We build spraying lines for joinery and picture-frame factories. For these we need an enclosed through-feed machine that sprays long mouldings and frame profiles as they pass through. We fit each machine to one customer's site, between his own feed tables, and connect it to his ducts, air and mains. Settings and service points must be reachable on site.

One colour runs for hours, then the profile changes. The operator must re-aim the guns without tools. Overspray must not return to the underside of the next piece, and surplus paint should be recovered. Paints are solvent-borne or water-borne. The room around the machine is zone 2.

This is a middle-priced product: cost matters, but lost production matters more. The maker is a general machine builder with sheet, tube, machining, welding and coating shops, and regular suppliers of castings, mouldings, rubber, drives and controls.

| Item | Target or limit |
|---|---|
| Volume | 25 a year |
| Work section | up to 350 wide, 220 mm high |
| Work weight | 20 kg per metre |
| Feed speed | adjustable, 6 to 20 m/min |
| Guns | four automatic, 0.6 kg each, for a 16 mm rod |
| Table height of neighbours | 935 mm |
| Extraction | at least 10,000 m³/h, into two 400 mm spiral ducts on the left |
| Supply | 400 V, three phases, 50 Hz; 7.75 kW installed |
| Compressed air | 6 bar |
| Floor space, doors shut | 4,500 × 3,000 mm |
| Height | 2,500 mm |
| Mass | 2,200 kg |
| Electrical equipment | suited to zone 2 |

The designer's answer:

**What has to move**

A moulding has the same section along its whole length, so a gun that is aimed once stays right until the profile changes. Motorised gun axes would add drives in a solvent atmosphere and do nothing during a run. I put the motion into the feed and set the guns by hand.

The work needs support while wet paint flies past it. A disposable paper web 0.6 m wide at 20 m/min would make 12 m² of waste a minute. An endless belt that is cleaned on every turn avoids that and lets the paint be recovered. It costs a cleaning station, and that station shapes the outfeed end.

**Belt and drive**

The belt is 610 wide, with 526 clear between its edge strips, and runs on 3 mm stainless sheet. The bed is about 3.5 m long, so full work weighs 70 kg. At a friction of 0.3 it drags with 206 N. I allow 500 N in all for work, cleaning roller, scraper and wipers. On a 66 mm radius that is 33 N·m, and the 0.75 kW worm gearmotor is rated at 100 N·m. At 25:1 and 50 Hz the drum turns at 56 rpm, which gives 23 m/min. An inverter covers 6 to 20 m/min between about 13 and 43 Hz.

I drive at the infeed, away from the solvent. The price is that the carrying run is then the slack side, so the belt needs 1,000 N of tension per strand. With rubber lagging at a friction of 0.4, half a turn of wrap transmits about 1,100 N before it slips. The drive drum moves on slots by 60 mm and takes up 120 mm of belt. A crowned head drum centres the belt. If an edge still cuts an air jet, a cylinder skews one return idler by up to 2 degrees (10 mm at a 280 mm lever).

The conveyor stands on the cabin sills and overhangs at both ends. Legs at the outfeed would block the cleaning unit. If someone leans with 1 kN on the drive drum, 1,118 mm beyond the rear feet, the two 100 × 40 × 5 beams see about 19 MPa.

**Getting the paint off**

Below the head drum the belt falls to a second drum, 485 mm away between axes, leaning back 15 degrees so that its painted face looks slightly downward. Along this run come a scraper and a closed wash box with three nozzles. At the second drum a chromed roller turns against the belt and dips in solvent. A last wiper dries the belt. The scraper blade is hardened 420 stainless; the parts that solvent wets are mostly 304, and the wipers are EPDM, which hydrocarbon thinners swell, so the buyer must say what his paints contain.

The roller hangs in a cradle on two pins. An 80 mm cylinder at 4 bar pushes with 2,010 N at 262 mm below the pins, or 527 N·m. Most of that lifts the cradle; I estimate 430 N left at the nip, to be set on test. When the air is vented, the roller sinks clear. The unit then slides 614 mm sideways on profile rails. Its inner cheek still stops 25 mm under the belt's edge, which keeps the rails within the cabin width. Whether that end can be serviced there is still to be worked out.

**Four arms on one bar**

Each arm is two 30 × 2 stainless tubes joined by slit aluminium blocks with crossed bores. One lever locks each bore. Straight and level, an arm weighs about 4 kg at a mean 0.69 m, so the root must hold 27 N·m plus hose pull. I estimate 36 N·m from the lever, which is thin enough to need a test. Nothing balances the arm: whoever slackens the root must hold it. If he lets go, it falls on his hands or head, so before release each arm needs a support that carries it while the lever is slack. It has to take the 27 N·m and the hose pull over the arm's whole swing, follow the arm along the bar, and keep clear of hoses and spray. How it does so is still to be worked out, and the model doesn't have it. Ball joints would aim as freely, but one lever would release every direction at once.

The volume is 300 blocks a year in two bores. I mill them from square bar, because a die would not pay. They stay uncoated, so the guns are earthed through them as far as the hangers. Those sit on painted rails, so the bar needs an earth wire, which the model lacks.

**Air through the cabin**

One large fan on the roof would use up the height limit and pull mist past the guns. Four 1.5 kW fans under the floor filters draw the air down instead and blow it into the closed base, then out on the left. Each is chosen for 3,000 m³/h. Through four filters of 615 × 890 mm, 12,000 m³/h moves at 1.5 m/s. Pleated paint filters usually get 1 m/s at most, so their maker must confirm it or the beds must grow. The right filters lift out through the doors. The left ones slide out through a hatch under the fixed pane.

**Frame, sheet and controls**

The cabin is a weldment, mostly of 100 mm square tube with 5 mm walls. That wall takes an M5 thread directly, and the posts and roof duct carry the hoses. Bolted aluminium profile would be lighter, but the mass limit doesn't demand it, and the plenum's end walls have to be welded in anyway. M8 screws in the tubes go into rivet nuts.

At 25 machines a year everything in sheet is laser-cut, then folded where needed, so nearly all shapes keep to flat blanks and straight bends. Drums are turned tube on welded discs and a through shaft. Those that must run true are ground after welding, which asks for journals that can serve as the datum. I buy the guns, pumps, fans, gearmotors, bearings, rails, glass and valves.

The control cabinet stands in zone 2. It is gasketed and held at 2 mbar with clean air, which lets ordinary control gear work inside. Devices outside it are explosion-protected types, down to the mains plug and the gland of its cord. An ordinary plug would need a socket outside the zone, so I buy a protected one, and its matching wall socket comes with the machine. The model has only the plug, so the socket must be ordered along with it. The cleaning unit's motor cable and air tube run through the right beam and a cable chain. Three hoses hang loose into its pans and must be lifted out before it slides.

**Building and servicing it**

The frame is welded and coated first. Hoses are drawn through hand holes, then fans, panels, bar and arms go in. The bed slides in from the infeed and receives its drums. The belt is threaded open and spliced on the machine; changing it means splicing again on site. Doors, cleaning unit, washer and cabinet follow.

**Check against the brief**

- Volume: met; no piece I make needs a die or mould.
- Work section: width met, 526 mm clear. Height met. The glass clears 252 mm, and the soft warning flap on its edge is 30 mm deep. A flap of 56 mm would hang 206 mm above the belt and brush wet paint on taller work; this one's edge hangs at 206 + 26 = 232 mm, 12 mm above the tallest work.
- Work weight: met. It takes 33 of 100 N·m at the drive, and bends the 3 mm bed between the beams with about 19 of 210 MPa.
- Speed: met, 6 to 20 m/min.
- Guns: missed for safe re-aiming. The four sit on 16 mm pins and are re-aimed without tools, but each arm still needs its support for when the root is slack. Holding torque to be tested.
- Reach: missed for the left guns. All doors are on the right, and the left elbows lie about 1.35 m in, beyond an arm's reach. The fixed left pane must become a door, and the exhaust box and ducts below it must leave room to stand there.
- Table height: met, 935 mm.
- Extraction: 12,000 m³/h intended, to be tested with loaded filters. The two spigots fit 400 mm duct.
- Supply: met. Fans 6.0, belt 0.75, roller 0.37, lamp and 24 V supply 0.16 make 7.28 kW of ratings, of 7.75 allowed.
- Compressed air: met on pressure; the centring cylinder's rated push of 1,050 N takes 5.35 of the 6 bar, the roller 4 and the solvent pump 3. The buyer has yet to confirm the flow, 1,100 l/min.
- Floor space: met. Length is 3,967 mm, or 4,022 with the belt take-up fully out. Width is 2,568 mm with the cleaning unit out.
- Height: met, 2,233 mm over the roof screws.
- Mass: not shown; 2,000 kg is the rated figure, not a sum. The welded frame makes up near 900 kg of it. That leaves 200 kg to the limit, a thin margin, so the pieces must be summed before release and the first machine gets weighed.
- Zone 2: met in the choice of devices, the mains plug and its cord's gland included. The purge and the complete installation are to be tested.
- Clean underside and paint recovery: to be tested with the customer's paint.
- Cost: not shown; the prices are still to be added up.

design.py (build123d, millimetres) builds the pieces and their assembly, and ends with product, the parts list, where each made piece names the folder of its shop programs. Its other words: bodies: what moves as one, the first standing still; joins: how the copies of a body hold; joints: a tree, each at 0 in the pose drawn; stops: copies that meet at the end of a range; loops: pins that close a linkage; couples: gears, screws, belts and cables; followers: pushed along until they touch; cables: drawn only; order: each copy with the way it comes from, and how far; show: about six seconds of the product at work; along: threaded on before the wire is fixed; bends: pressed aside as the other moves; carries: the load of its use; yearly: how many are made in a year; spec: the ratings, loads, sizes and flows of such a product; drives: what moves each axis; tools: tool points with their payload; unit: two parts of one bought reducer or screw. Part 1 of 6:

FILE: design.py
"""Through-feed profile painting machine: glazed cabin, belt conveyor with cleaning unit, four hand-set gun arms."""
import math

from build123d import *

# x runs across the belt, y from the outfeed wall toward the infeed, z up from the floor.

# ------------------------------------------------------------------ sizes: cabin
CABIN_W, CABIN_L, CABIN_H = 1920, 2000, 2230
TUBE, BAR, TUBE_WALL, TUBE_R = 100, 60, 5, 6  # square hollow sections of the frame; the wall takes an M5 thread
FRAME_FOOT = 10
BASE_Z, DECK_Z, SILL_Z, HEAD_Z = 60, 345, 730, 2030  # middles of the four rings of rails
RAIL_BEAM_Z, WALL_BAR_Z = 140, 515
OUT_X, MID_Y = CABIN_W / 2, CABIN_L / 2
IN_X, POST_X, IN_Y = OUT_X - TUBE, OUT_X - TUBE / 2, MID_Y - TUBE
BASE_TOP, DECK_TOP, SILL_TOP, LINTEL, FRAME_TOP = BASE_Z + TUBE / 2, DECK_Z + TUBE / 2, SILL_Z + TUBE / 2, HEAD_Z - TUBE / 2, HEAD_Z + TUBE / 2
SHEET = 2
FOOT_PLATE, FOOT_PLATE_T, FOOT_PLATE_Z, FOOT_H = 120, 16, 50, 35
FLOOR_LAP, DECK_T, LINER_TOP = 30, 4, 760
PLENUM_WALL_TOP, PLENUM_WALL_LAP = 330, 20
FAN_X, FAN_PITCH, FAN_HOLE, FAN_PLATE, FAN_SCREWS = 560, 900, 440, 480, 430
FILTER_Z, FILTER_SLOPE = 592, 10.5  # lower inner edge of the filter beds
DRAWER_SLOPE, HATCH_Z, HATCH_L, HATCH_LAP, HATCH_SCREW_Z = 2, (613, 677), 1792, 12, 600  # the left filters lie flatter, and pull out under the sill
FILTER_W, FILTER_L, FILTER_H, PLEAT = 615, 890, 55, 44
LEDGE, LEDGE_T, LEDGE_PLAY, STRAP_W = 30, 3, 1.5, 50
TROUGH_TOP, TROUGH_FLOOR = (228, 640), (140, 566)
DRAIN_D, DRAIN_BORE, DRAIN_THREAD, DRAIN_TAP, TROUGH_DRAIN_X, TROUGH_PIPE_L = 25, 15, 16.66, 14, -90, 115  # drains, tapped G3/8 to ISO 228
DUCT_W, DUCT_H, DUCT_WALL, DUCT_X, DUCT_Y, DUCT_FOOT = 100, 80, 3, -168, 60, 1758
CROSS_DUCT_L, DUCT_LID_L, DUCT_LID_W = IN_X + DUCT_X - DUCT_W / 2, 600, 84
HAND_HOLE, COVER_L, COVER_W, COVER_PITCH, DROP_COVER_Z = 60, 90, 68, 76, (162, 57)
OUTLET_HOLE, HOSE_SLACK, CORNER_COVER_X = 32, 220, IN_X - 80  # each gun hose lies in a loop this deep in the duct, and pays out twice as much
HOSE_HOLE, WIRE_HOLE, POST_INLET_Z, POST_INLET_X, SWITCH_PORT_Y, LAMP_PORT_Y, LEFT_STOP_Y = 50, 25, 620, -930, 1130, 255, 320
CLINCH_HOLE = 6.4  # for self-clinching nuts M5
RIVET_HOLE, RIVET_HEAD, RIVET_L, RIVET_THREAD = 11, 13.6, 16, 8  # countersunk blind rivet nuts M8
PANEL_X, PANEL_FOOT, PANEL_SEAM, PANEL_TOP = 900, 63, 457, 745
SKIRT_SEAM_X, SKIRT_SLOTS, SKIRT_SLOT_Z = (-888, -400), ((-859, -805), (-787, -683), (-676, -637)), 17
PANEL_SCREW_X, PANEL_SCREW_Z = (436, 880), (84, 397, 527, 704)
REAR_PANEL_X, REAR_SCREW_X = 880, 872
SIDE_PANEL_DEPTH, SIDE_PANEL_LAP, SIDE_PANEL_L, SIDE_SCREW_PITCH = 15, 35, 1860, 840
SEAL_W, SEAL_T, SEAL_Z = 16, 18, (84, 321)  # foam round the plenum, squeezed by 28 %
EXHAUST_Y, EXHAUST_Z, EXHAUST_L, EXHAUST_H, EXHAUST_DEPTH = 1250, 310, 1260, 460, 240
SPIGOT_D, SPIGOT_L, SPIGOT_PITCH = 398.8, 60, 600  # male ends for 400 spiral duct, EN 1506: 398.3 to 399.3, lapped by 50
PLENUM_PORT_Z, PORT_Z, FRONT_PORT_X, REAR_PORT_X = 240, 180, -420, (-150, -520)
TAP_X, TAP_Z, NIPPLE_R, NIPPLE_DROP = -213, 440, 145, 30  # pressure taps before the fans and in their inlet rings
FASCIA_FOOT, FASCIA_LIP, CEILING_FILTER_T, CEILING_FILTER_DROP = 70, 30, 20, 25
GLASS_T, GLASS_SET, GLASS_GAP, GLASS_HOLE, NOTCH_W, HAZARD_Z, HAZARD_H = 8, 2, 4, 22, 770, 1167, 30
NOTCH_TOP = 1187
TAB_W, TAB_T, TAB_REACH, TAB_SPREAD, TAB_Z, FIXING_D, FIXING_L, GLASS_WASHER_T = 50, 8, 110, 665, 1072, 37, 20, 1.5
DOOR_W, DOOR_H, DOOR_DEPTH, DOOR_GAP, DOOR_BORDER, DOOR_LAP, HINGE_SPREAD, HINGE_OUT = 893, 1192, 20, 5, 60, 15, 900, 8
DOOR_PANE = (DOOR_W - 2 * (DOOR_BORDER - DOOR_LAP), DOOR_H - 2 * (DOOR_BORDER - DOOR_LAP))
CLIP_PITCH, CLIP_W, CLIP_FOOT, CLIP_LAP, DOOR_GLASS_T = 500, 30, 16, 8, 6
BOX_Y, BOX_W, BOX_DEPTH, BOX_Z, BOX_H, BOX_CHAMFER, BOX_FOOT = 44, 80, 95, 1270, 924, 45, 24  # regulator box
REGULATOR_Z, REGULATOR_PITCH, BOX_PORT_Z, FEED_PORT_Z = 912, 204, 1680, 870
BOX_WINDOW, BOX_WINDOW_PITCH = (68, 190), 215
CABINET_X, CABINET_W, CABINET_DEPTH, CABINET_FOOT, CABINET_TOP, CABINET_LIP = -630, 440, 280, 140, 883, 24
HOOD_W, HOOD_TOP_W, HOOD_H = 470, 360, 80
LID_GAP, GASKET_T, GASKET_W, HOOD_OPENING, PURGE_Y, PURGE_Z = 2, 3, 18, (260, 200), 200, 380
DIN_Z, DIN_L, CHASSIS_T = (250, 390, 540, 665, 800), 340, 5
TERMINALS, TERMINAL_ROW, TERMINAL_H, TERMINAL_DEPTH, TERMINAL_MOUTH = 55, 300, 70, 65, 3.5  # double-deck terminals for the field cables
MOTOR_BREAKER_X, THERMISTOR_X = (-125, -75, -25, 25), (90, 120)
LAMP_X, LAMP_Y, LAMP_L, LAMP_W, LAMP_DROP, LAMP_BODY_H, LAMP_H = -154, 330, 1280, 76, 22, 36, 78

# ------------------------------------------------------------------ sizes: conveyor
BELT_W, BELT_T, BELT_LEAN = 610, 2, 15  # the run below the head drum leans in
DRUM_D, DRUM_WALL, DRUM_L, DISC_T, DISC_SET, SHAFT_D = 130, 5, 652, 12, 10, 25
SHAFT_BODY, SHAFT_TAPER, SHAFT_PROUD = 35, 10, 6  # the shafts are thicker where the discs are welded on
CROWN, CROWN_RUN = 0.3, 150  # the head drum falls away toward its ends, which centres the belt
LAGGING_T = 5  # rubber on the lower drum, which the cleaning roller presses, and on the drive drum; it is ground true on its shaft after bonding
DRUM_Z, HEAD_Y, DRUM_DROP = 868, -598, 485
TAIL_Y, TAIL_TRAVEL, TAIL_SCREW_Y = 3060, (-5, 55), (2915, 2952)  # the drive drum moves on slots, and takes up 120 of the belt
LUG_Y, LUG_W, LUG_TOP, TENSION_Y, TENSION_BLOCK, TENSION_OUT, TENSION_L = 2678, 20, 895, 2651, (30, 70, 25), 9, 100
LOWER_Y, LOWER_Z = HEAD_Y + DRUM_DROP * math.sin(math.radians(BELT_LEAN)), DRUM_Z - DRUM_DROP * math.cos(math.radians(BELT_LEAN))
BELT_R = DRUM_D / 2 + BELT_T
BELT_TOP, BED_T, BED_W = DRUM_Z + BELT_R, 3, 664
BEAM_W, BEAM_H, BEAM_X, CROSS_MEMBERS = 40, 100, 335, 6  # BEAM_X: their outer faces
BEAM_TOP = DRUM_Z + DRUM_D / 2 - BED_T
BEAM_Z, BEAM_FROM, BEAM_TO = BEAM_TOP - BEAM_H / 2, HEAD_Y + 78, TAIL_Y - 78
BED_L = (BEAM_TO - BEAM_FROM) / 2
PLATE_T, NOSE_R = 12, 62
PLATE_X = BEAM_X + PLATE_T
BEAM_SCREW_Z = (BEAM_Z - 22, BEAM_Z + 22)
BEAM_PORT_Y, BEAM_PORT_Z = (-310, -140, 2125, 2510), 862
UNIT_D, UNIT_PCD, UNIT_T, UNIT_H, UNIT_SPIGOT = 115, 90, 10, 34, 70  # round flanged bearing units UCFC205
IDLER_D, IDLER_WALL, IDLER_L, CAP_L, CAP_RIM, AXLE_D, AXLE_TAP = 80, 3, 636, 24, 5, 20, 28
IDLER_SEAT = IDLER_D - 2 * IDLER_WALL + 1
BALL_BEARING_D, BALL_BEARING_W = 47, 14  # 6204
IDLER_Z = DRUM_Z - BELT_R - IDLER_D / 2
TAKE_UP_Y, SNUB_Y, TRACK_Y, RETURN_Y = -245, 2075, 2260, 2750  # the return run dips under the tracking idler and wraps it by 36 degrees
BELT_BAR_D, BELT_BAR_TAP, NIP_GAP = 25, 20, 4
GUARD_Y, GUARD_Z, GUARD_RISE, GUARD_L, GUARD_H, GUARD_SCREWS = -370, 478, 40, 468, 28, (90, 300)  # the sheet under the take-up idler
DRUM_GUARD_L, DRUM_GUARD_W, DRUM_GUARD_TAB, DRUM_GUARD_DROP = 150, 47, 60, 25
JACK_X, JACK_Y, JACK_HEAD_Z, JACK_BLOCK_Z, JACK_BLOCK = 364, -215, 965, 877, (70, 30, 35)
SLIDER_L, SLIDER_W, SLIDER_H, TAKE_UP = 45, 60, 40, (-20, 20)  # the take-up idler trims the belt by 38
SLIDER_HOOD_W, SLIDER_HOOD_H, SLIDER_HOOD_OUT, SLIDER_HOOD_LIP, SLIDER_HOOD_Z = 84, 136, 47, 24, 780
YOKE_T, YOKE_W, YOKE_Z, BRACKET_Z, TRACK_X, TRACK_PIN, TRACK_WALL, TRACK_STROKE = 6, 60, 684, 639, -280, 52, 104, 20
YOKE_RIB, BUSH_FLANGE, SHIM_T, PIVOT_PLAY, YOKE_HUB = 230, 1.5, 2, 0.5, (23, 40, 34.5)
PIVOT_H, CIRCLIP_Z = YOKE_Z - BRACKET_Z - YOKE_T, YOKE_T + BUSH_FLANGE + SHIM_T + PIVOT_PLAY
CONVEYOR_FOOT_Y, CONVEYOR_FOOT_L, CONVEYOR_FOOT_T = 58, 70, 5
STRIP_L, STRIP_W, STRIP_T, STRIP_X, STRIP_SCREWS, STRIP_CLAMP_Y = 1780, 70, 10, 298, 8, (130, 850, 1650)
STRIP_PLAY = 3.5  # one screw locates the plastic strip; it grows with warmth along the others' slots and toward its corner caps
GUIDE_X, GUIDE_Z, GUIDE_Y, GUIDE_PITCH, GUIDE_L, GUIDE_T, GUIDE_H, GUIDE_MITRE, GUIDE_GAP = 175, 1000, 2610, 370, 690, 20, 80, 55, 5
GUIDE_ROD_D, GUIDE_ROD_L, GUIDE_ROD_TAP, GUIDE_STUD, GUIDE_HEAD_X, GUIDE_HEAD_W = 12, 400, 16, 19, 410, 44
PHOTOCELL_Y = 2170
EDGE_JET, EDGE_PLAY, EDGE_GAP, EDGE_PORTS = 5, 20, 8, (30, 45)  # air jet and throat of the edge sensors' forks, from the belt's edge
TORQUE_ARM_L, TORQUE_ARM_T, STUD_D, STUD_L, STUD_TAP, KEY_L = 200, 6, 30, 88, 22, 40
GEARBOX_PCD = (95, 85)  # side faces of worm gearboxes of size 63 and 50
BELT_WORM, BELT_GEAR_HALF, BELT_RATIO, BELT_ARM_ANGLE = 63, 53, 25, 25
ROLLER_WORM, ROLLER_GEAR_HALF, ROLLER_RATIO, ROLLER_ARM_ANGLE = 50, 43, 50, 10
BELT_MOTOR, ROLLER_MOTOR = (160, 255), (150, 240)  # across and long: IEC 80 and IEC 71
HUB_PROUD, SHAFT_TAP, END_WASHER_T, LOCK_WASHER_T = 3, 22, 3, 2.5
CAP_END = IDLER_L / 2 + CAP_RIM
SHAFT_SPACER, AXLE_SPACER = (SHAFT_D + 1, 34, STUD_L + TORQUE_ARM_T - HUB_PROUD - UNIT_H), (AXLE_D + 0.5, 26, BEAM_X - CAP_END)  # bore, outside, length

# ------------------------------------------------------------------ sizes: scraper, washer, cleaning unit
BLADE_L, BLADE_H, BLADE_T, BLADE_DROP, BLADE_LEAN, BLADE_BEVEL = 774, 116, 3, 48, 25, 25
BLADE_EDGE, BLADE_PRESS, SCRAPER_SET = 640, 0.8, 4  # sharp only where the belt runs; slots set it against the free run below the drum, which gives way with 25 N
HOLDER_L, HOLDER_H, HOLDER_T, HOLDER_DROP, SCRAPER_ARM_T = 760, 76, 12, 74, 8
GUTTER_L, GUTTER_T, GUTTER_DROP, GUTTER_FALL, GUTTER_PITCH = 770, 1.5, 71, 3.5, 182
SPOUT_L, SPOUT_FALL, SPOUT_H = 100, 76, 68
WASH_W, WASH_TOP, WASH_FOOT, WASH_OUT, WASH_T = 750, 145, 448, 140, 6  # measured down the belt from the head drum, and out from its axis
KNOB_X, KNOB_DROP, BLOCK_W, BLOCK_H = 362, (222, 393), 30, 40
HANDLE_X, HANDLE_DROP, HANDLE_PITCH = 270, 322, 179
NOZZLE_PITCH, NOZZLE_DROP, MANIFOLD_DROP, MANIFOLD_OUT, DRAIN_X, DRAIN_DROP, PIPE_D, PIPE_WALL = 150, 287, 183, 22, 75, 221, 8, 1
TEE_SEAT, NOZZLE_SEAT, PIPE_BEND = 24, 18, 45
FERRULE_END = 86
ORIFICE, WEEP_D, WEEP_X, WEEP_Y = 1, 8, 200, 12  # the nozzles give 2.6 l/min at 3 bar; two holes in the wash box's floor pass that at a depth of 25
END_PIPE_DROP = NOZZLE_DROP - MANIFOLD_DROP - NOZZLE_SEAT
WIPER_DROP, WIPER_L, WIPER_H, WIPER_T, WIPER_PRESS, CARRIER_H = (172, 350), 596, 45, 3, 0.8, 50
WASH_BOX_L, WASH_BOX_H, WASH_BOX_GAP = 580, WIPER_DROP[1] - WIPER_DROP[0] + 2 * WASH_T, 10
SHELF_Y, SHELF_Z, SHELF_L, SHELF_W, SHELF_T, PUMP_REACH, PUMP_AXIS = -330, 410, 310, 140, 3, 198, 140
ROOT_T, SHELF_ROOT_H = 5, 66  # plates that shelves and chute hang from
PAINT_PUMP_X, VALVES_X, VALVE_PITCH, PAINT_FILTER_X, AIR_UNIT_X, FLOW_SWITCH_X = 620, 120, 24, 400, 590, -190
RAIL_Z, RAIL_FROM, RAIL_TO, RAIL_PITCH, RAIL_END = (130, 365), -350, 950, 60, 20  # size 20 profile rails
RAIL_W, RAIL_H, RAIL_SINK, CARRIAGE_H, CARRIAGE_L, CARRIAGE_W = 20, 17.5, 8.5, 30, 78, 44
CARRIAGE_X, STOP_BAR = 260, 20
LOCK_X, LOCK_Z, LOCK_BLOCK_W, LOCK_RAMP, LOCK_TRAVEL, HOME_X, HOME_Z = 360, 320, 40, 60, 8, -351, 325
PLUNGER_THREAD, LOCK_BLOCK_H, LOCK_SINK, LOCK_SINK_D = 10, 27, 5, 10.5  # the released pin passes over the right stop bar, and reaches only the taller lock block
STRIKER_X, STRIKER_Z, STRIKER_L, STRIKER_H, PAD_T = 296, 225, 120, 25, 20  # outer faces of the bars whose rubber buffers take 30 J in 11 of travel
SLIDE_TRAVEL = RAIL_TO - STOP_BAR - PAD_T - STRIKER_X
BACK_T, BACK_FOOT, BACK_TOP, BACK_LEFT, BACK_RIGHT = 10, 100, 395, -362, 385
BACK_Y = -SHEET - CARRIAGE_H - BACK_T
CHEEK_IN, CHEEK_FRONT = 322, (-690, -780)  # side plates of the cleaning unit: left, right
CHEEK_X = CHEEK_IN + PLATE_T
# The cheeks hang on two pins as a cradle. At 4 bar a cylinder holds the roller to the belt with 430 N; vented, it lets roller and wiper sink 8 clear
PIVOT_Y, PIVOT_Z, CRADLE_GAP, CRADLE_PLAY, CRADLE_SWING = -68, 370, 8, 0.5, 1.4
PIVOT_BLOCK_T, PIVOT_BLOCK_H, PIVOT_BLOCK_NOSE, PIN_D, CRADLE_BUSH_D, CRADLE_FLANGE = 20, 50, 20, 16, 20, 2
LIFT_X, LIFT_Z, LIFT_BORE, LIFT_SIZE, LIFT_L, LIFT_SCREWS, LIFT_STROKE, LIFT_DROP = 80, 108, 80, 96, 64, 72, 10, 6  # ISO 21287, bore 80
PUSH_Y, PUSH_W, PUSH_H = -128, 40, 25
ROLLER_D, ROLLER_L, ROLLER_ANGLE, ROLLER_PRESS = 120, 628, 37, 0.2
ROLLER_Y = LOWER_Y - (BELT_R - ROLLER_PRESS + ROLLER_D / 2) * math.sin(math.radians(ROLLER_ANGLE))
ROLLER_Z = LOWER_Z - (BELT_R - ROLLER_PRESS + ROLLER_D / 2) * math.cos(math.radians(ROLLER_ANGLE))
SUMP, BATH = ((-750, -70), (162, 204)), ((-770, -440), (205, 262))  # pans, from and to along y and z
WEIR_Z = 244  # the bath stands this high round the roller, and runs over into the sump
BUNG_X, BUNG_Y, BUNG_D, SUMP_DRAIN_Y = -290, -728, 20, -450  # the bath empties into the sump, and the sump by a valve
DOCTOR_Y, DOCTOR_Z, DOCTOR_TILT, DOCTOR_BAR, DOCTOR_L, DOCTOR_T, APRON_H, APRON_T = -662, 312, 10, 20, 624, 0.8, 75, 3
DOCTOR_PRESS, DOCTOR_BEVEL, DOCTOR_SET = 0.6, 30, 2  # the blade springs on the roller with 90 N, and slots set it
DOCTOR_HUB_T, DOCTOR_HUB_PCD = 6, 37
CHUTE_Y, CHUTE_Z, CHUTE_L, CHUTE_W, CHUTE_H, CHUTE_T, CHUTE_TILT = -800, 177, 345, 150, 120, 3, 15
CHAIN_W, CHAIN_H, CHAIN_Y, CHAIN_R, CHAIN_LOOP, CHAIN_FROM, CHAIN_TO, CHAIN_LINK = 40, 36, -66, 96, (795, 346), 420, (440, 298), 40
CHAIN_BEND = 75  # the chain's least radius: it rolls on this as the unit slides, and at home it hangs in the wider loop
TRAY_FROM, TRAY_TO, TRAY_DEPTH, TRAY_LIP, TRAY_TOP = 365, 706, 90, 42, 517
TRAY_Z = CHAIN_LOOP[1] + CHAIN_R - CHAIN_H / 2 - SHEET

# ------------------------------------------------------------------ sizes: gun arms
BAR_Z, BAR_D, BAR_WALL, SOCKET_PLAY = 1713, 35, 5, 0.4
HANGER_Y, HANGER_T, HANGER_W, HANGER_R, HANGER_FLANGE = 22, 6, 152, 44, 62
SOCKET_D, SOCKET_L, SOCKET_SEAT, SOCKET_PCD = 70, 32, 10, 52
BAR_FROM = HANGER_Y + HANGER_T + SOCKET_SEAT
ARM_D, ARM_WALL, UPPER_ARM, LOWER_ARM, ARM_SPARE, ELBOW_OUT, ELBOW_BEND = 30, 2, 525, 385, 30, 85, 60
CLAMP, CLAMP_PITCH, CLAMP_END, CLAMP_SCREW, CLAMP_SLIT = 45, 45, 37, 26, 3
ARM_BORE, BAR_BORE = ARM_D + 0.1, BAR_D + 0.3  # the clamps' bores: arm tubes and gun pins are stock to h9, the bar to EN ISO 1127 D4
GUN_OUT, GUN_PIN_D, GUN_W, GUN_REACH, GUN_TILT = 88, 16, 44, 75, 22
# side, y, fall of the upper and of the lower tube, and the way that the levers on root, elbow and wrist point
ARMS = [(-1, 357, 30.5, 51, (12, 83, 200)), (1, 739, 24.5, 57, (218, 190, -37)), (-1, 1236, 34.5, 44, (-92, 45, -52)), (1, 1690, 26.5, 54, (200, 48, -16))]
# how far each arm goes until it meets something: along the bar, about the bar, about the elbow
ARM_RANGES = [((-246, 334), (-146, 23), (-70, 26)), ((-420, 334), (-33, 94), (-70, 266)), ((-420, 408), (-142, 25), (-66, 16)), ((-227, 408), (-146, 90), (-70, 30))]
HOSE_OUTLET = 150  # hoses leave the duct this far from their arm
PROFILE_W, PROFILE_H, PROFILE_L, PROFILE_Y = 90, 20, 900, 2520  # the moulding that is painted

# ------------------------------------------------------------------ places
RIGHT, LEFT, BACK, FRONT, UP, DOWN = (1, 0, 0), (-1, 0, 0), (0, 1, 0), (0, -1, 0), (0, 0, 1), (0, 0, -1)
LOW, HIGH = (Align.CENTER, Align.CENTER, Align.MIN), (Align.CENTER, Align.CENTER, Align.MAX)
HERE, TURN = Location(), Pos(0, CABIN_L, 0) * Rot(0, 0, 180)  # TURN swaps front with back and left with right
SIDES = (-1, 1)


def facing(at, z, x=None):
    return Location(Plane(at, z_dir=z) if x is None else Plane(at, x_dir=x, z_dir=z))


def seats(points, out, *frames):
    """Screw seats: a place at each point, whose z is the way that the head faces, in each of the frames."""
    return [frame * facing(p, out) for frame in frames or [HERE] for p in points]


def both(x, spots):
    """Seats on the left and on the right of the conveyor, at each (y, z), facing out."""
    return [facing((s * x, y, z), (s, 0, 0)) for s in SIDES for y, z in spots]


def ring(pcd, z, start=45):
    return [(pcd / 2 * math.cos(a), pcd / 2 * math.sin(a), z) for a in (math.radians(start + 90 * k) for k in range(4))]


def spread(length, count):
    return [length * (k / (count - 1) - 0.5) for k in range(count)]


def point(frame, *p):
    return (frame * Pos(*p)).position


def way(frame, *d):
    return point(frame, *d) - frame.position


POSTS = [Pos(x, y, 0) for y in (TUBE / 2, CABIN_L - TUBE / 2) for x in (-POST_X, POST_X)]
END_RAILS = {z: [Pos(0, y, z) for y in (TUBE / 2, CABIN_L - TUBE / 2)] for z in (BASE_Z, DECK_Z, SILL_Z, HEAD_Z)}
SIDE_RAILS = {z: [turn * Pos(POST_X, MID_Y, z) * Rot(0, 0, 90) for turn in (HERE, TURN)] for z in END_RAILS}
RAIL_BEAM, FRONT_BAR, REAR_BAR = Pos(0, BAR / 2, RAIL_BEAM_Z), Pos(0, BAR / 2, WALL_BAR_Z), Pos(0, CABIN_L - BAR / 2, WALL_BAR_Z)
FEET = [turn * Pos(IN_X - FOOT_PLATE / 2, MID_Y + y, 0) for turn in (HERE, TURN) for y in spread(2 * IN_Y - FOOT_PLATE, 3)]
FANS = [turn * Pos(FAN_X, MID_Y + y, DECK_TOP + DECK_T) for turn in (HERE, TURN) for y in spread(FAN_PITCH, 2)]
FILTER_X = IN_X - (Rot(0, -FILTER_SLOPE, 0) * Pos(FILTER_W + LEDGE_T + LEDGE_PLAY, 0, -LEDGE_T)).position.X  # the outer ledge meets the sill
FILTER_BEDS = [turn * Pos(FILTER_X, MID_Y, FILTER_Z) * Rot(0, -slope, 0) for turn, slope in ((HERE, FILTER_SLOPE), (TURN, DRAWER_SLOPE))]
FILTERS = [bed * Pos(FILTER_W / 2, y, 0) for bed in FILTER_BEDS for y in spread(FILTER_L + 4, 2)]
STRAPS = [bed * Pos(FILTER_W / 2, y, 0) for bed in FILTER_BEDS for y in spread(2 * (IN_Y - SHEET) - STRAP_W, 3)]
DROPS = [Pos(DUCT_X, DUCT_Y, DUCT_FOOT), Pos(DUCT_X, CABIN_L - DUCT_Y, DUCT_FOOT) * Rot(0, 0, 180)]
DUCT = Pos(DUCT_X, MID_Y, DUCT_FOOT + DUCT_H / 2)
DUCT_Z, CROSS_DUCT_Z = DUCT.position.Z, LINTEL - DUCT_W / 2
CROSS_DUCTS = [Pos(-IN_X, DUCT_Y, CROSS_DUCT_Z), Pos(-IN_X, CABIN_L - DUCT_Y, CROSS_DUCT_Z) * Rot(180, 0, 0)]
DUCT_LIDS = [duct * facing((CROSS_DUCT_L / 2, DUCT_H / 2, 0), BACK, RIGHT) for duct in CROSS_DUCTS]
LID_HOLES = [lid * Pos(x, 0, 0) for lid in DUCT_LIDS for x in spread(DUCT_LID_L - 200, 2)]
HATCH = facing((-OUT_X - SIDE_PANEL_DEPTH, MID_Y, 0), LEFT, FRONT)
TROUGH_DRAIN = facing((TROUGH_DRAIN_X, CABIN_L - TUBE, TROUGH_FLOOR[1] + SHEET + DRAIN_BORE / 2), BACK, LEFT)
WALLS = [(HERE, IN_X), (TURN, IN_X), (Pos(-OUT_X, MID_Y, 0) * Rot(0, 0, -90), IN_Y)]  # glazed walls and half their opening
TABS = [wall * facing((s * x, 0, z), FRONT, root) for wall, half in WALLS for s in SIDES
        for x, z, root in ((TAB_SPREAD, LINTEL - TAB_REACH, UP), (half - TAB_REACH, TAB_Z, (s, 0, 0)))]
SIDE_PANELS = [turn * facing((OUT_X + SIDE_PANEL_DEPTH, MID_Y, (BASE_Z + SILL_Z) / 2), LEFT, BACK) for turn in (HERE, TURN)]
EXHAUST = facing((-OUT_X - SIDE_PANEL_DEPTH - EXHAUST_DEPTH, EXHAUST_Y, EXHAUST_Z), RIGHT, BACK)
SPIGOTS = [EXHAUST * Pos(x, 0, 0) for x in spread(SPIGOT_PITCH, 2)]
FASCIA_H = CABIN_H - SHEET - FRAME_TOP
END_FASCIAS = [turn * facing((0, 0, FRAME_TOP + FASCIA_H / 2), BACK, LEFT) for turn in (HERE, TURN)]
SIDE_FASCIAS = [turn * facing((OUT_X, MID_Y, FRAME_TOP + FASCIA_H / 2), LEFT, FRONT) for turn in (HERE, TURN)]
ROOFS = [turn * facing((0, 0, CABIN_H), DOWN, LEFT) for turn in (HERE, TURN)]
DOOR_Z = (SILL_TOP + LINTEL) / 2
JAMBS = [Pos(OUT_X, TUBE, DOOR_Z), Pos(OUT_X, CABIN_L - TUBE, DOOR_Z) * Rot(180, 0, 0)]
DOORS = [jamb * facing((0, DOOR_GAP + DOOR_W / 2, 0), LEFT, BACK) for jamb in JAMBS]
HINGES = [jamb * Pos(HINGE_OUT, DOOR_GAP - 1, z) for jamb in JAMBS for z in spread(HINGE_SPREAD, 2)]
CLIPS = [door * Rot(0, 0, turn) * Pos(x, DOOR_PANE[1] / 2, SHEET) for door in DOORS for turn in (0, 180) for x in spread(CLIP_PITCH, 2)]
DOOR_SWITCH = Pos(OUT_X - DOOR_DEPTH, MID_Y, SILL_TOP)
BOX = Pos(OUT_X, BOX_Y, BOX_Z)
REGULATORS = seats([(OUT_X + BOX_DEPTH, BOX_Y, REGULATOR_Z + k * REGULATOR_PITCH) for k in range(4)], RIGHT)
GAUGES = [Pos(0, 0, REGULATOR_PITCH / 2) * place for place in REGULATORS]
AIR_MANIFOLD = facing((OUT_X, TUBE / 2, FEED_PORT_Z), RIGHT, UP)
LAMP = Pos(LAMP_X, LAMP_Y + LAMP_L / 2, DUCT_FOOT)
REAR_Y = CABIN_L + SHEET
CABINET = Pos(CABINET_X, REAR_Y, 0)
LID_Y = CABINET_DEPTH + LID_GAP + SHEET  # outer face of the cabinet's lid
CABINET_LIPS = [CABINET * Pos(0, CABINET_DEPTH, z) for z in (CABINET_FOOT + GASKET_W / 2, CABINET_TOP - GASKET_W / 2)]
SPACER_H = SIDE_PANEL_DEPTH - SHEET
PANEL_SPACER = (8, 28, SPACER_H)
CHASSIS_Y = REAR_Y + SHEET + SPACER_H + CHASSIS_T  # face of the cabinet's mounting plate
HOOD = Pos(CABINET_X, REAR_Y + CABINET_DEPTH / 2, CABINET_TOP + SHEET)
GLAND_PLATE = facing((CABINET_X, REAR_Y + 110, CABINET_FOOT - SHEET), DOWN, RIGHT)
GLAND_X = spread(286, 12)


def on_rear(x, z, y=REAR_Y):
    """A place on the infeed wall or in the cabinet: z stands out from the wall and y points up."""
    return facing((x, y, z), BACK, LEFT)


DIN_RAILS = [on_rear(CABINET_X, z, CHASSIS_Y) for z in DIN_Z]
# Stop buttons: on the post by the doors, on the cabinet, on the left wall, at the outfeed and at the infeed
STOP_BUTTONS = [on_rear(POST_X, 1000, CABIN_L), on_rear(CABINET_X, 720, REAR_Y + LID_Y), facing((-OUT_X - SIDE_PANEL_DEPTH, LEFT_STOP_Y, SILL_Z - 5), LEFT, UP),
                facing((-PLATE_X, -500, 735), LEFT, BACK), facing((-PLATE_X, 2800, 789), LEFT, UP)]
EARTH_STUDS = [facing((CABINET_X - 120, REAR_Y + LID_Y, 340), FRONT), facing((CABINET_X - CABINET_W / 2, REAR_Y + 170, 340), RIGHT)]  # lid, body
ISOLATOR = facing((CABINET_X - CABINET_W / 2, REAR_Y + 170, 640), LEFT, FRONT)
CORD_GLAND = ISOLATOR * facing((0, -60, 42), FRONT)
PURGE = facing((CABINET_X + CABINET_W / 2, REAR_Y + PURGE_Y, PURGE_Z), RIGHT, BACK)
PLUG = facing((CABINET_X - 262, REAR_Y + 520, 36), BACK, RIGHT)
VALVES, PAINT_FILTER, AIR_UNIT, FLOW_SWITCH = (on_rear(x, WALL_BAR_Z) for x in (VALVES_X, PAINT_FILTER_X, AIR_UNIT_X, FLOW_SWITCH_X))
VALVE_X = spread(-7 * VALVE_PITCH, 8)

WASH = Pos(0, HEAD_Y, DRUM_Z) * Rot(90 + BELT_LEAN, 0, 0)  # y up the falling run, z out from it
WASH_FACE = WASH * Pos(0, 0, WASH_OUT + WASH_T)
SCRAPER = Pos(point(WASH, 0, -BLADE_DROP, BELT_R - BLADE_PRESS)) * Rot(90 - BLADE_LEAN, 0, 0)  # origin at the blade's edge
GUTTER = SCRAPER * Pos(0, -GUTTER_DROP, BLADE_T) * Rot(0, 0, -GUTTER_FALL)
BLOCKS = [WASH * Pos(s * KNOB_X, -drop, 0) for s in SIDES for drop in KNOB_DROP]
CARRIERS = [WASH * facing((0, -WIPER_DROP[0], WASH_OUT), BACK, RIGHT), WASH * facing((0, -WIPER_DROP[1], WASH_OUT), FRONT, LEFT)]  # y toward the belt
WIPER_SCREW_X, WIPER_SCREW_Y, WIPER_EDGE = spread(WIPER_L - 56, 5), CARRIER_H - 11, WASH_OUT - BELT_R + WIPER_PRESS
DRYER = facing((0, LOWER_Y + WASH_T + WIPER_T / 2, LOWER_Z - WASH_OUT), FRONT, RIGHT)  # the wiper under the lower drum
DRYER_BAR = DRYER * Pos(0, WIPER_SCREW_Y, WASH_T - DOCTOR_BAR / 2)
WIPERS = CARRIERS + [DRYER]
BOX_ENDS = [WASH * Pos(s * (WASH_BOX_L + WIPER_T) / 2, -sum(WIPER_DROP) / 2, BELT_R) for s in SIDES]
NOZZLES = [WASH_FACE * Pos(x, -NOZZLE_DROP, 0) for x in spread(2 * NOZZLE_PITCH, 3)]
DRAINS = [WASH_FACE * Pos(s * DRAIN_X, -DRAIN_DROP, 0) for s in SIDES]
MANIFOLD = WASH_FACE * Pos(0, -MANIFOLD_DROP, MANIFOLD_OUT)
HANDLES = [WASH_FACE * Pos(s * HANDLE_X, -HANDLE_DROP, 0) for s in SIDES] + [door * Pos(DOOR_W / 2 - 26, 0, 0) * Rot(0, 180, 0) for door in DOORS]
EDGE_SENSORS = [WASH * facing((s * PLATE_X, -72, BELT_R - 1), (s, 0, 0), DOWN) for s in SIDES]
SHELVES = [Pos(-PLATE_X, SHELF_Y, SHELF_Z) * Rot(0, 0, 180), Pos(PAINT_PUMP_X, REAR_Y, DECK_Z - 45) * Rot(0, 0, 90)]
PUMPS = [shelf * Pos(PUMP_REACH, 0, SHELF_T) for shelf in SHELVES]
PIPEWORK = PUMPS[0] * Pos(0, 0, 245)

BEAMS = [Pos(s * (BEAM_X - BEAM_W / 2), 0, BEAM_Z) for s in SIDES]
BEDS = [Pos(0, BEAM_FROM + BED_L * k, BEAM_TOP) for k in (0.5, 1.5)]
PLATES = [Pos(-PLATE_X, 0, 0), Pos(BEAM_X, 0, 0)]
CONVEYOR_FEET = [turn * Pos(BEAM_X, y, SILL_TOP) for turn in (TURN, HERE) for y in (CONVEYOR_FOOT_Y, CABIN_L - CONVEYOR_FOOT_Y)]
DRUMS = [facing((0, y, z), RIGHT, BACK) for y, z in ((HEAD_Y, DRUM_Z), (LOWER_Y, LOWER_Z), (TAIL_Y, DRUM_Z))]  # z along the shaft
ROLLER = facing((0, ROLLER_Y, ROLLER_Z), RIGHT, BACK)
ENDS = (Rot(180, 0, 0), HERE)  # a roller's left and right end
UNITS = [drum * end * Pos(0, 0, PLATE_X) for drum in DRUMS for end in ENDS] + [ROLLER * end * Pos(0, 0, CHEEK_X) * Rot(0, 0, 45) for end in ENDS]
IDLERS = [facing((0, y, IDLER_Z), RIGHT, BACK) for y in (TAKE_UP_Y, TRACK_Y, RETURN_Y, SNUB_Y)]
IDLER_ENDS = [idler * end for idler in IDLERS for end in ENDS]
SLIDERS = [Pos(s * (BEAM_X + SLIDER_L / 2), (TAKE_UP_Y + JACK_Y) / 2, IDLER_Z) * Rot(0, 90 - 90 * s, 0) for s in SIDES]
JACK_BLOCKS = [facing((s * PLATE_X, JACK_Y, JACK_BLOCK_Z), (s, 0, 0), BACK) for s in SIDES]
SLIDER_HOODS = [facing((s * (PLATE_X + SLIDER_HOOD_OUT), (TAKE_UP_Y + JACK_Y) / 2, SLIDER_HOOD_Z), (-s, 0, 0), (0, -s, 0)) for s in SIDES]
GUARD = Pos(0, GUARD_Y, GUARD_Z) * Rot(GUARD_RISE, 0, 0)
DRUM_GUARDS = [Pos(s * PLATE_X, TAIL_Y - DRUM_GUARD_L / 2, BELT_TOP + 2) * Rot(0, 0, 90 - 90 * s) for s in SIDES]
TENSION_BLOCKS = [facing((s * BEAM_X, TENSION_Y, BEAM_Z), (s, 0, 0), BACK) for s in SIDES]
YOKE, BRACKET = Pos(0, TRACK_Y, YOKE_Z), Pos(0, TRACK_Y, BRACKET_Z)
SNUB_BRACKETS = [Pos(x, SNUB_Y, 0) for x in (-BEAM_X - YOKE_T, BEAM_X)]


def nip_bar(y, z, d, side, idler_y=None):
    """(y, z) of the bar that fills the in-running nip of a roller: above (1) or below (-1) the return run, which comes level or from the idler at idler_y."""
    slope = 0 if idler_y is None else side * math.asin((IDLER_D + BELT_T) / (y - idler_y))
    off = NIP_GAP + BELT_BAR_D / 2
    along, across = math.sqrt((d / 2 + off) ** 2 - (d / 2 - off) ** 2), side * (off - d / 2)
    spot = complex(y, z) + complex(-along, across) * complex(math.cos(slope), -math.sin(slope))
    return spot.real, spot.imag


# Two bars back the belt behind the wipers; four guard the nips of the return idler, the drive drum, the tracking idler and the snub idler
BELT_BARS = [tuple(point(WASH, 0, -drop - s * (WASH_T + WIPER_T / 2), (DRUM_D - BELT_BAR_D) / 2))[1:] for drop, s in zip(WIPER_DROP, SIDES)]
BELT_BARS += [nip_bar(RETURN_Y, IDLER_Z, IDLER_D, -1, TRACK_Y), nip_bar(TAIL_Y, DRUM_Z, DRUM_D, 1), nip_bar(TRACK_Y, IDLER_Z, IDLER_D, 1, SNUB_Y), nip_bar(SNUB_Y, IDLER_Z, IDLER_D, -1)]
CYLINDER = facing((TRACK_X, TRACK_Y + TRACK_WALL + YOKE_T, YOKE_Z + YOKE_T / 2), FRONT, RIGHT)
STRIPS = [turn * Pos(STRIP_X, MID_Y, BELT_TOP + 2) for turn in (TURN, HERE)]
CORNER_CAPS = [strip * Pos(BEAM_X - STRIP_X - 12, s * STRIP_L / 2, 0) * Rot(0, 0, 90 + 90 * s) for strip in STRIPS for s in SIDES]
STRIP_CLAMPS = [turn * facing((BEAM_X + SHEET, y, BEAM_Z), RIGHT, UP) for turn in (TURN, HERE) for y in STRIP_CLAMP_Y]
GUIDES = [Pos(0, GUIDE_Y, GUIDE_Z) * Rot(0, 0, turn) for turn in (180, 0)]
GUIDE_RODS = [guide * Pos(0, y, 0) for guide in GUIDES for y in spread(GUIDE_PITCH, 2)]
PHOTOCELL = facing((-BEAM_X, PHOTOCELL_Y, BEAM_Z), LEFT, FRONT)
ENCODER = DRUMS[2] * Pos(0, 0, PLATE_X + UNIT_H + 4)
# Gearboxes: z along the hollow shaft toward the conveyor, y toward the motor.
GEARBOXES = [facing((-PLATE_X - STUD_L - TORQUE_ARM_T - BELT_GEAR_HALF, TAIL_Y, DRUM_Z), RIGHT, FRONT),
             facing((CHEEK_X + STUD_L + TORQUE_ARM_T + ROLLER_GEAR_HALF, ROLLER_Y, ROLLER_Z), LEFT, FRONT)]
GEAR_HALVES = (BELT_GEAR_HALF, ROLLER_GEAR_HALF)
MOTORS = [box * facing((worm, 1.2 * worm + 20, 0), BACK, RIGHT) for box, worm in zip(GEARBOXES, (BELT_WORM, ROLLER_WORM))]
TORQUE_ARMS = [box * Pos(0, 0, half) * Rot(0, 0, turn) for box, half, turn in zip(GEARBOXES, GEAR_HALVES, (BELT_ARM_ANGLE, 180 + ROLLER_ARM_ANGLE))]
STUDS = [arm * Pos(TORQUE_ARM_L, 0, TORQUE_ARM_T) for arm in TORQUE_ARMS]
KEYS = [box * Pos(0, SHAFT_D / 2 - 4, 0) * Rot(-90, 0, 0) * Rot(0, 0, 90) for box in GEARBOXES]  # DIN 6885: 4 deep in the shaft
HUB_ENDS = [box * Pos(0, 0, -half - HUB_PROUD) * Rot(180, 0, 0) for box, half in zip(GEARBOXES, GEAR_HALVES)]

RAILS = [facing((0, -SHEET, z), FRONT, RIGHT) for z in RAIL_Z]
CARRIAGES = [rail * Pos(s * CARRIAGE_X, 0, 0) for rail in RAILS for s in SIDES]
STOP_BARS = [facing((x, -SHEET, sum(RAIL_Z) / 2), FRONT, UP) for x in (-STRIKER_X - PAD_T - STOP_BAR / 2, RAIL_TO - STOP_BAR / 2)]
PADS = [facing((s * STRIKER_X, BACK_Y + BACK_T + STRIKER_H / 2, STRIKER_Z), (s, 0, 0), UP) for s in SIDES]
STRIKERS = [facing((s * (STRIKER_X - STOP_BAR / 2), BACK_Y + BACK_T, STRIKER_Z), BACK, UP) for s in SIDES]
LOCK_BLOCK, HOME_SWITCH = facing((LOCK_X, -SHEET, LOCK_Z), FRONT, RIGHT), facing((HOME_X, -SHEET, HOME_Z), FRONT, UP)
PLUNGER = facing((LOCK_X, BACK_Y, LOCK_Z), FRONT, RIGHT)
CHEEKS = [Pos(-CHEEK_X, 0, 0), Pos(CHEEK_IN, 0, 0)]
PIVOTS = [facing((s * (CHEEK_X + CRADLE_PLAY + CRADLE_FLANGE), PIVOT_Y, PIVOT_Z), (s, 0, 0), BACK) for s in SIDES]
PIN_L = PIVOT_BLOCK_T + CRADLE_FLANGE + 3
LIFT, PUSH_BAR = facing((LIFT_X, BACK_Y, LIFT_Z), FRONT, RIGHT), Pos(0, PUSH_Y - PUSH_W / 2, LIFT_Z)
BUNG, SUMP_DRAIN = Pos(BUNG_X, BUNG_Y, BATH[1][0] + SHEET), facing((0, SUMP_DRAIN_Y, SUMP[1][0]), DOWN, RIGHT)
PAN_ENDS = [Pos(-CHEEK_IN, 0, 0), Pos(CHEEK_IN - SHEET, 0, 0)]
DOCTOR = Pos(0, DOCTOR_Y, DOCTOR_Z) * Rot(DOCTOR_TILT, 0, 0)
DOCTOR_HUB = DOCTOR * facing((-CHEEK_X, 0, 0), LEFT, UP)
CHUTE = Pos(CHEEK_X, CHUTE_Y, CHUTE_Z) * Rot(CHUTE_TILT, 0, 0)

HANGERS = [turn * Pos(0, HANGER_Y, BAR_Z) for turn in (HERE, TURN)]
SOCKETS = [hanger * facing((0, HANGER_T, 0), BACK, RIGHT) for hanger in HANGERS]


def arm_places(side, y, upper, lower, lever_angles):
    """Places of one arm's pieces. A clamp's origin is on its pivot bore, which runs along y; its tube bore lies below and runs along x."""
    a, b, along = math.radians(upper), math.radians(lower), Vector(BACK)
    out, under = Vector(side * math.cos(a), 0, -math.sin(a)), Vector(-side * math.sin(a), 0, -math.cos(a))
    down, over = Vector(-side * math.cos(b), 0, -math.sin(b)), Vector(-side * math.sin(b), 0, math.cos(b))
    root = Vector(0, y, BAR_Z)
    elbow = root + under * 2 * CLAMP_PITCH + out * UPPER_ARM
    pin = elbow - along * ELBOW_OUT + down * LOWER_ARM + over * CLAMP_PITCH
    clamps = [facing(root, -under, -out), facing(elbow, under, -out), facing(pin, over, -down)]
    levers, nuts = [], []
    for clamp, angle in zip(clamps, map(math.radians, lever_angles)):
        bolt = point(clamp, 0, 0, -CLAMP_PITCH - CLAMP_SCREW)
        levers += [clamp * facing((CLAMP / 2, 0, CLAMP_SCREW), RIGHT, UP), facing(bolt + along * side * CLAMP / 2, along * side, (math.cos(angle), 0, math.sin(angle)))]
        nuts += [clamp * facing((-CLAMP / 2, 0, CLAMP_SCREW), LEFT), facing(bolt - along * side * CLAMP / 2, -along * side)]
    aim = Vector(-side * math.cos(math.radians(GUN_TILT)), 0, -math.sin(math.radians(GUN_TILT)))
    return {"clamps": clamps, "levers": levers, "nuts": nuts, "upper": facing(root + under * CLAMP_PITCH, out, along), "lower": facing(elbow, down, along),
            "pin": facing(pin, along, RIGHT), "gun": facing(pin + along * GUN_OUT, aim.cross(along) * -side, aim)}


GUN_PORTS = [((26, 11, -36), DOWN), ((26, -11, -36), DOWN), ((-38, 0, 32), UP)]  # paint, atomising air, trigger air
ARM = [arm_places(*arm) for arm in ARMS]
OUTLETS = [Vector(DUCT_X + DUCT_W / 2, y + (HOSE_OUTLET if k < 3 else -HOSE_OUTLET), DUCT_Z) for k, (_, y, *_) in enumerate(ARMS)]
# The hoses are drawn in through a hand hole at each bend of their way, and one opposite each outlet.
HAND_HOLES = [facing((x, y, HEAD_Z), out, RIGHT) for y, out in ((TUBE, BACK), (CABIN_L - TUBE, FRONT)) for x in (DUCT_X, CORNER_COVER_X)]
HAND_HOLES += [drop * hole for drop in DROPS for hole in (facing((0, DUCT_H / 2, DROP_COVER_Z[0]), BACK, RIGHT), facing((-DUCT_W / 2, 0, DROP_COVER_Z[1]), LEFT, UP))]
HAND_HOLES += [facing((DUCT_X - DUCT_W / 2, outlet.Y, DUCT_Z), LEFT, BACK) for outlet in OUTLETS]

# ------------------------------------------------------------------ screws: each set has its screw and its seats
ALONG_SIDE = [MID_Y + y for y in spread(2 * SIDE_SCREW_PITCH, 3)]
CHASSIS_SPOTS = [(CABINET_X + x, z) for x in spread(356, 2) for z in (DECK_Z, SILL_Z - 15)]
WASHER_T, HEAVY_WASHER_T, EARTH_WASHER_T = 1.6, 3, 0.6
# Screws in pieces that turn or shake go in with medium thread locker, those in wet walls with thread sealant.
SCREWS = {
    "upper panel": ("Button screw M5x10", seats([(s * x, -SHEET, z) for s in SIDES for x in PANEL_SCREW_X for z in PANEL_SCREW_Z[2:]], FRONT)),
    "lower panel": ("Button screw M5x10", seats([(-PANEL_SCREW_X[1], -SHEET, z) for z in PANEL_SCREW_Z[:2]], FRONT)),
    "rear panel": ("Button screw M5x10", seats([(s * REAR_SCREW_X, REAR_Y, z) for s in SIDES for z in PANEL_SCREW_Z if z != PANEL_SCREW_Z[2]] + [(0, REAR_Y, PANEL_SCREW_Z[3])], BACK)),
    "side panel": ("Button screw M5x25", seats([(OUT_X + SIDE_PANEL_DEPTH, y, z) for y in ALONG_SIDE for z in (BASE_Z, SILL_Z)], RIGHT, HERE, TURN)),
    "hatch": ("Button screw M5x10", seats([(x, HATCH_SCREW_Z, SHEET) for x in spread(1700, 4)], UP, HATCH)),

    "cover": ("Button screw M5x8", seats([(x, 0, SHEET) for x in spread(COVER_PITCH, 2)], UP, *HAND_HOLES)),
    "duct lid": ("Button screw M5x8", seats([(x, y, SHEET) for x in spread(DUCT_LID_L - 80, 3) for y in spread(DUCT_LID_W - 14, 2)], UP, *DUCT_LIDS)),
    "fascia": ("Button screw M5x10", seats([(x, TUBE / 2, FRAME_TOP + SHEET) for x in spread(1500, 2)] + [(POST_X, MID_Y + y, FRAME_TOP + SHEET) for y in spread(1500, 3)], UP, HERE, TURN)),
    "roof": ("Button screw M5x10", seats([(x, 18, CABIN_H) for x in spread(1500, 3)] + [(s * (OUT_X - 18), MID_Y - 60, CABIN_H) for s in SIDES], UP, HERE, TURN)),
    "fan": ("Hex screw M8x20", seats(ring(FAN_SCREWS * math.sqrt(2), 4), UP, *FANS)),
    "air manifold": ("Cap screw M5x40", seats([(x, 0, 32) for x in spread(90, 2)], UP, AIR_MANIFOLD)),
    "box": ("Button screw M5x10", seats([(SHEET, y, s * (BOX_H / 2 + BOX_FOOT - 10)) for s in SIDES for y in spread(44, 2)], RIGHT, BOX)),
    "box lid": ("Button screw M5x8", seats([(52, BOX_W / 2 + SHEET, z) for z in spread(4 * BOX_WINDOW_PITCH, 5)], BACK, BOX)),
    "glazing clip": ("Button screw M5x12", seats([(0, CLIP_FOOT / 2, -SHEET)], DOWN, *CLIPS)),
    "hinge": ("Button screw M5x10", seats([(-58, -1, z) for z in spread(44, 2)], BACK, *HINGES)),
    "door hinge": ("Button screw M5x8", seats([(-HINGE_OUT - SHEET, 26, z) for z in spread(44, 2)], LEFT, *HINGES)),
    "wash handle": ("Cap screw M6x20", seats([(0, y, 12) for y in spread(HANDLE_PITCH, 2)], UP, *HANDLES[:2])),
    "door handle": ("Cap screw M6x20", seats([(0, y, 12) for y in spread(HANDLE_PITCH, 2)], UP, *HANDLES[2:])),
    "door switch": ("Cap screw M5x30", seats([(-20, y, 24) for y in spread(110, 2)], UP, DOOR_SWITCH)),
    "lamp": ("Hex screw M8x20", seats([(0, y, -4) for y in spread(LAMP_L + 70, 2)], DOWN, LAMP)),
    "hanger": ("Hex screw M8x25", seats([(x, TUBE / 2 + 14, LINTEL - HANGER_T) for x in spread(110, 2)], DOWN, HERE, TURN)),
    "socket": ("Button screw M6x16", seats(ring(SOCKET_PCD, -HANGER_T, 0), DOWN, *SOCKETS)),
    "bar": ("Set screw M8x16", [socket * Rot(0, 0, a) * facing((BAR_D / 2 + 16, 0, SOCKET_L - 10), RIGHT) for socket in SOCKETS for a in (45, 135)]),
    "bed": ("Button screw M5x10", seats([(s * (BEAM_X - 13), y, BED_T) for s in SIDES for y in spread(BED_L - 120, 4)], UP, *BEDS)),
    "foot to beam": ("Hex screw M8x25", seats([(CONVEYOR_FOOT_T, y, BEAM_Z - SILL_TOP) for y in spread(40, 2)], RIGHT, *CONVEYOR_FEET)),
    "foot to sill": ("Hex screw M8x25", seats([(32, 0, CONVEYOR_FOOT_T)], UP, *CONVEYOR_FEET)),
    "head plate": ("Hex screw M8x30", both(PLATE_X, [(y, z) for y in (-470, -370, -60) for z in BEAM_SCREW_Z])),
    "tail plate": ("Hex screw M8x30", both(PLATE_X + WASHER_T, [(y, z) for y in TAIL_SCREW_Y for z in BEAM_SCREW_Z])),
    "tension block": ("Cap screw M8x40", both(BEAM_X + TENSION_BLOCK[2], [(TENSION_Y, z) for z in BEAM_SCREW_Z])),
    "tension": ("Set screw M10x100", seats([(s * (BEAM_X + TENSION_OUT), LUG_Y - TENSION_L, BEAM_Z) for s in SIDES], FRONT)),
    "drum guard": ("Button screw M5x12", seats([(SHEET, y, 9 - DRUM_GUARD_DROP) for y in spread(DRUM_GUARD_TAB - 24, 2)], RIGHT, *DRUM_GUARDS)),
    "guard": ("Button screw M5x25", [GUARD * seat for seat in both(PLATE_X, [(y, GUARD_H - 12) for y in GUARD_SCREWS])]),
    "slider hood": ("Button screw M5x12", seats([(x, 0, SLIDER_HOOD_OUT - SHEET) for x in spread(SLIDER_HOOD_W + SLIDER_HOOD_LIP, 2)], DOWN, *SLIDER_HOODS)),
    "bearing unit": ("Hex screw M10x20", seats(ring(UNIT_PCD, UNIT_T), UP, *UNITS)),
    "bearing ring": ("Set screw M6x6", seats([(SHAFT_D / 2 + 6, 0, UNIT_H - 4.5)], RIGHT, *UNITS)),
    "jack block": ("Cap screw M8x45", seats([(x, 0, JACK_BLOCK[2]) for x in spread(44, 2)], UP, *JACK_BLOCKS)),
    "jack": ("Hex screw M12x220", seats([(s * JACK_X, JACK_Y, JACK_HEAD_Z) for s in SIDES], UP)),
    "take-up axle": ("Cap screw M10x65", both(BEAM_X + SLIDER_L, [(TAKE_UP_Y, IDLER_Z)])),
    "tracking axle": ("Hex screw M10x25", both(BEAM_X + YOKE_T, [(TRACK_Y, IDLER_Z)])),
    "return axle": ("Hex screw M10x25", both(PLATE_X, [(RETURN_Y, IDLER_Z)])),
    "snub axle": ("Hex screw M10x25", both(BEAM_X + YOKE_T, [(SNUB_Y, IDLER_Z)])),
    "snub bracket": ("Hex screw M8x25", both(BEAM_X + YOKE_T, [(SNUB_Y, z) for z in BEAM_SCREW_Z])),
    "tracking bracket": ("Hex screw M8x25", both(BEAM_X + YOKE_T, [(TRACK_Y + 74, z) for z in BEAM_SCREW_Z])),
    "backing bar": ("Button screw M6x25", both(PLATE_X, BELT_BARS[:2])),
    "nip bar": ("Button screw M6x25", both(PLATE_X, BELT_BARS[2:4])),
    "yoke bar": ("Button screw M6x16", both(BEAM_X + YOKE_T, BELT_BARS[4:5])),
    "snub bar": ("Button screw M6x16", both(BEAM_X + YOKE_T, BELT_BARS[5:])),
    "cylinder": ("Cap screw M8x20", seats(ring(46.5 * math.sqrt(2), YOKE_T), UP, CYLINDER)),  # ISO 21287, bore 50
    "torque arm": ("Hex screw M8x20", [seat for k, arm in enumerate(TORQUE_ARMS) for seat in seats(ring(GEARBOX_PCD[k], TORQUE_ARM_T, 45 - 45 * k), UP, arm)]),
    "stud to arm": ("Hex screw M10x20", seats([(0, 0, -TORQUE_ARM_T)], DOWN, *STUDS)),
    "stud to plate": ("Hex screw M10x25", seats([(0, 0, STUD_L + PLATE_T)], UP, *STUDS)),
    "shaft end": ("Hex screw M8x20", seats([(0, 0, END_WASHER_T + LOCK_WASHER_T)], UP, *HUB_ENDS)),
    "encoder": ("Button screw M6x12", seats([(-78, 0, -UNIT_H - 2)], UP, ENCODER)),
    "encoder hub": ("Set screw M6x6", seats([(SHAFT_D / 2 + 6, 0, 37)], RIGHT, ENCODER)),
    "strip clamp": ("Hex screw M8x25", seats([(x, 0, 6) for x in spread(64, 2)], UP, *STRIP_CLAMPS)),
    "strip": ("Button screw M5x12", seats([(0, y, STRIP_T + SHEET) for y in spread(STRIP_L - 120, STRIP_SCREWS)], UP, *STRIPS)),
    "guide bracket": ("Cap screw M8x30", seats([(BEAM_X + 12, y, BEAM_Z - GUIDE_Z) for y in spread(56, 2)], RIGHT, *GUIDE_RODS)),
    "guide stop": ("Button screw M6x12", seats([(GUIDE_X + GUIDE_T + GUIDE_ROD_L + HEAVY_WASHER_T, 0, 0)], RIGHT, *GUIDE_RODS)),
    "photocell": ("Button screw M5x10", seats([(0, y, 3) for y in spread(40, 2)], UP, PHOTOCELL)),
    "edge sensor": ("Cap screw M5x30", seats([(x, 0, 20) for x in (18, 58)], UP, *EDGE_SENSORS)),
    "scraper arm": ("Hex screw M8x20", both(PLATE_X + SCRAPER_ARM_T + WASHER_T, [(-598, 738), (-567, 738)])),
    "gutter": ("Button screw M5x16", seats([(x, 0, GUTTER_T) for x in spread(4 * GUTTER_PITCH, 5)], UP, GUTTER)),
    "block": ("Cap screw M8x40", [block * facing((s * BLOCK_W / 2, 0, z), (s, 0, 0)) for block, s in zip(BLOCKS, (-1, -1, 1, 1)) for z in (15, 42)]),
    "wiper": ("Button screw M5x12", seats([(x, WIPER_SCREW_Y, WASH_T + 2 * WIPER_T) for x in WIPER_SCREW_X], UP, *WIPERS)),
    "shelf": ("Hex screw M8x16", seats([(ROOT_T, y, 45) for y in spread(96, 2)], RIGHT, SHELVES[0])),
    "rear shelf": ("Hex screw M8x25", seats([(ROOT_T, y, 45) for y in spread(96, 2)], RIGHT, SHELVES[1])),
    "pump": ("Button screw M6x12", seats([(x, y, -SHELF_T) for x in spread(130, 2) for y in spread(84, 2)], DOWN, *PUMPS)),
    "rail": ("Cap screw M5x20", seats([(x, 0, RAIL_H - RAIL_SINK) for x in range(RAIL_FROM + RAIL_END, RAIL_TO, RAIL_PITCH)], UP, *RAILS)),
    "carriage": ("Cap screw M5x16", seats([(x, y, CARRIAGE_H + BACK_T) for x in spread(36, 2) for y in spread(32, 2)], UP, *CARRIAGES)),
    "striker": ("Cap screw M8x25", seats([(x, 0, -BACK_T) for x in spread(STRIKER_L - 40, 2)], DOWN, *STRIKERS)),
    "stop bar": ("Button screw M5x30", seats([(x, 0, STOP_BAR) for x in spread(176, 2)], UP, *STOP_BARS)),
    "lock block": ("Button screw M5x30", seats([(-4, y, LOCK_BLOCK_H - LOCK_SINK) for y in spread(26, 2)], UP, LOCK_BLOCK)),
    "home switch": ("Cap screw M5x30", seats([(x, 0, 22) for x in spread(32, 2)], UP, HOME_SWITCH)),
    "pivot block": ("Hex screw M8x20", seats([(BACK_Y + BACK_T - PIVOT_Y, y, PIVOT_BLOCK_T / 2) for y in spread(PIVOT_BLOCK_H - 22, 2)], RIGHT, *PIVOTS)),
    "lift": ("Hex screw M10x25", seats(ring(LIFT_SCREWS * math.sqrt(2), -BACK_T), DOWN, LIFT)),
    "push bar": ("Cap screw M8x30", both(CHEEK_X, [(PUSH_BAR.position.Y + y, LIFT_Z) for y in spread(PUSH_W / 2, 2)])),
    "sump": ("Button screw M6x12", both(SHEET - CHEEK_IN, [(-400, 195), (-150, 195)])),
    "bath": ("Button screw M6x12", both(SHEET - CHEEK_IN, [(-670, 253), (-456, 253)])),
    "dryer bar": ("Hex screw M8x25", both(CHEEK_X, [tuple(DRYER_BAR.position)[1:]])),
    "chute": ("Button screw M6x16", seats([(ROOT_T, y, 84) for y in (58, 115)], RIGHT, CHUTE)),
    "doctor hub": ("Cap screw M8x45", seats([(-CHEEK_X - 20, 0, 0)], LEFT, DOCTOR)),
    "hub flange": ("Cap screw M5x16", seats([(DOCTOR_HUB_PCD / 2, 0, DOCTOR_HUB_T)], UP, *[DOCTOR_HUB * Rot(0, 0, a) for a in (0, 120, 240)])),
    "doctor bar": ("Hex screw M8x25", seats([(CHEEK_X, 0, 0)], RIGHT, DOCTOR)),
    "doctor blade": ("Button screw M5x8", seats([(x, 0, DOCTOR_BAR / 2 + DOCTOR_T) for x in spread(540, 4)], UP, DOCTOR)),
    "apron": ("Button screw M5x10", seats([(x, -DOCTOR_BAR / 2 - APRON_T, 0) for x in spread(500, 2)], FRONT, DOCTOR)),
    "tray": ("Button screw M5x10", seats([(x, -2 * SHEET, TRAY_TOP - 12) for x in (462, 682)], FRONT)),
    "chain root": ("Button screw M5x8", seats([(CHAIN_FROM - 22, CHAIN_Y + y, TRAY_Z) for y in spread(24, 2)], DOWN)),
    "chain tip": ("Button screw M5x16", seats([(BACK_RIGHT - 14, BACK_Y - 6, z) for z in (248, 274)], FRONT)),
    "chassis": ("Cap screw M5x30", seats([(x, CHASSIS_Y, z) for x, z in CHASSIS_SPOTS], BACK)),
    "DIN rail": ("Button screw M5x8", seats([(x, 0, 1) for x in spread(DIN_L - 30, 2)], UP, *DIN_RAILS)),
    "earth": ("Button screw M5x8", seats([(CABINET_X + 140, CHASSIS_Y + EARTH_WASHER_T, 312)], BACK)),
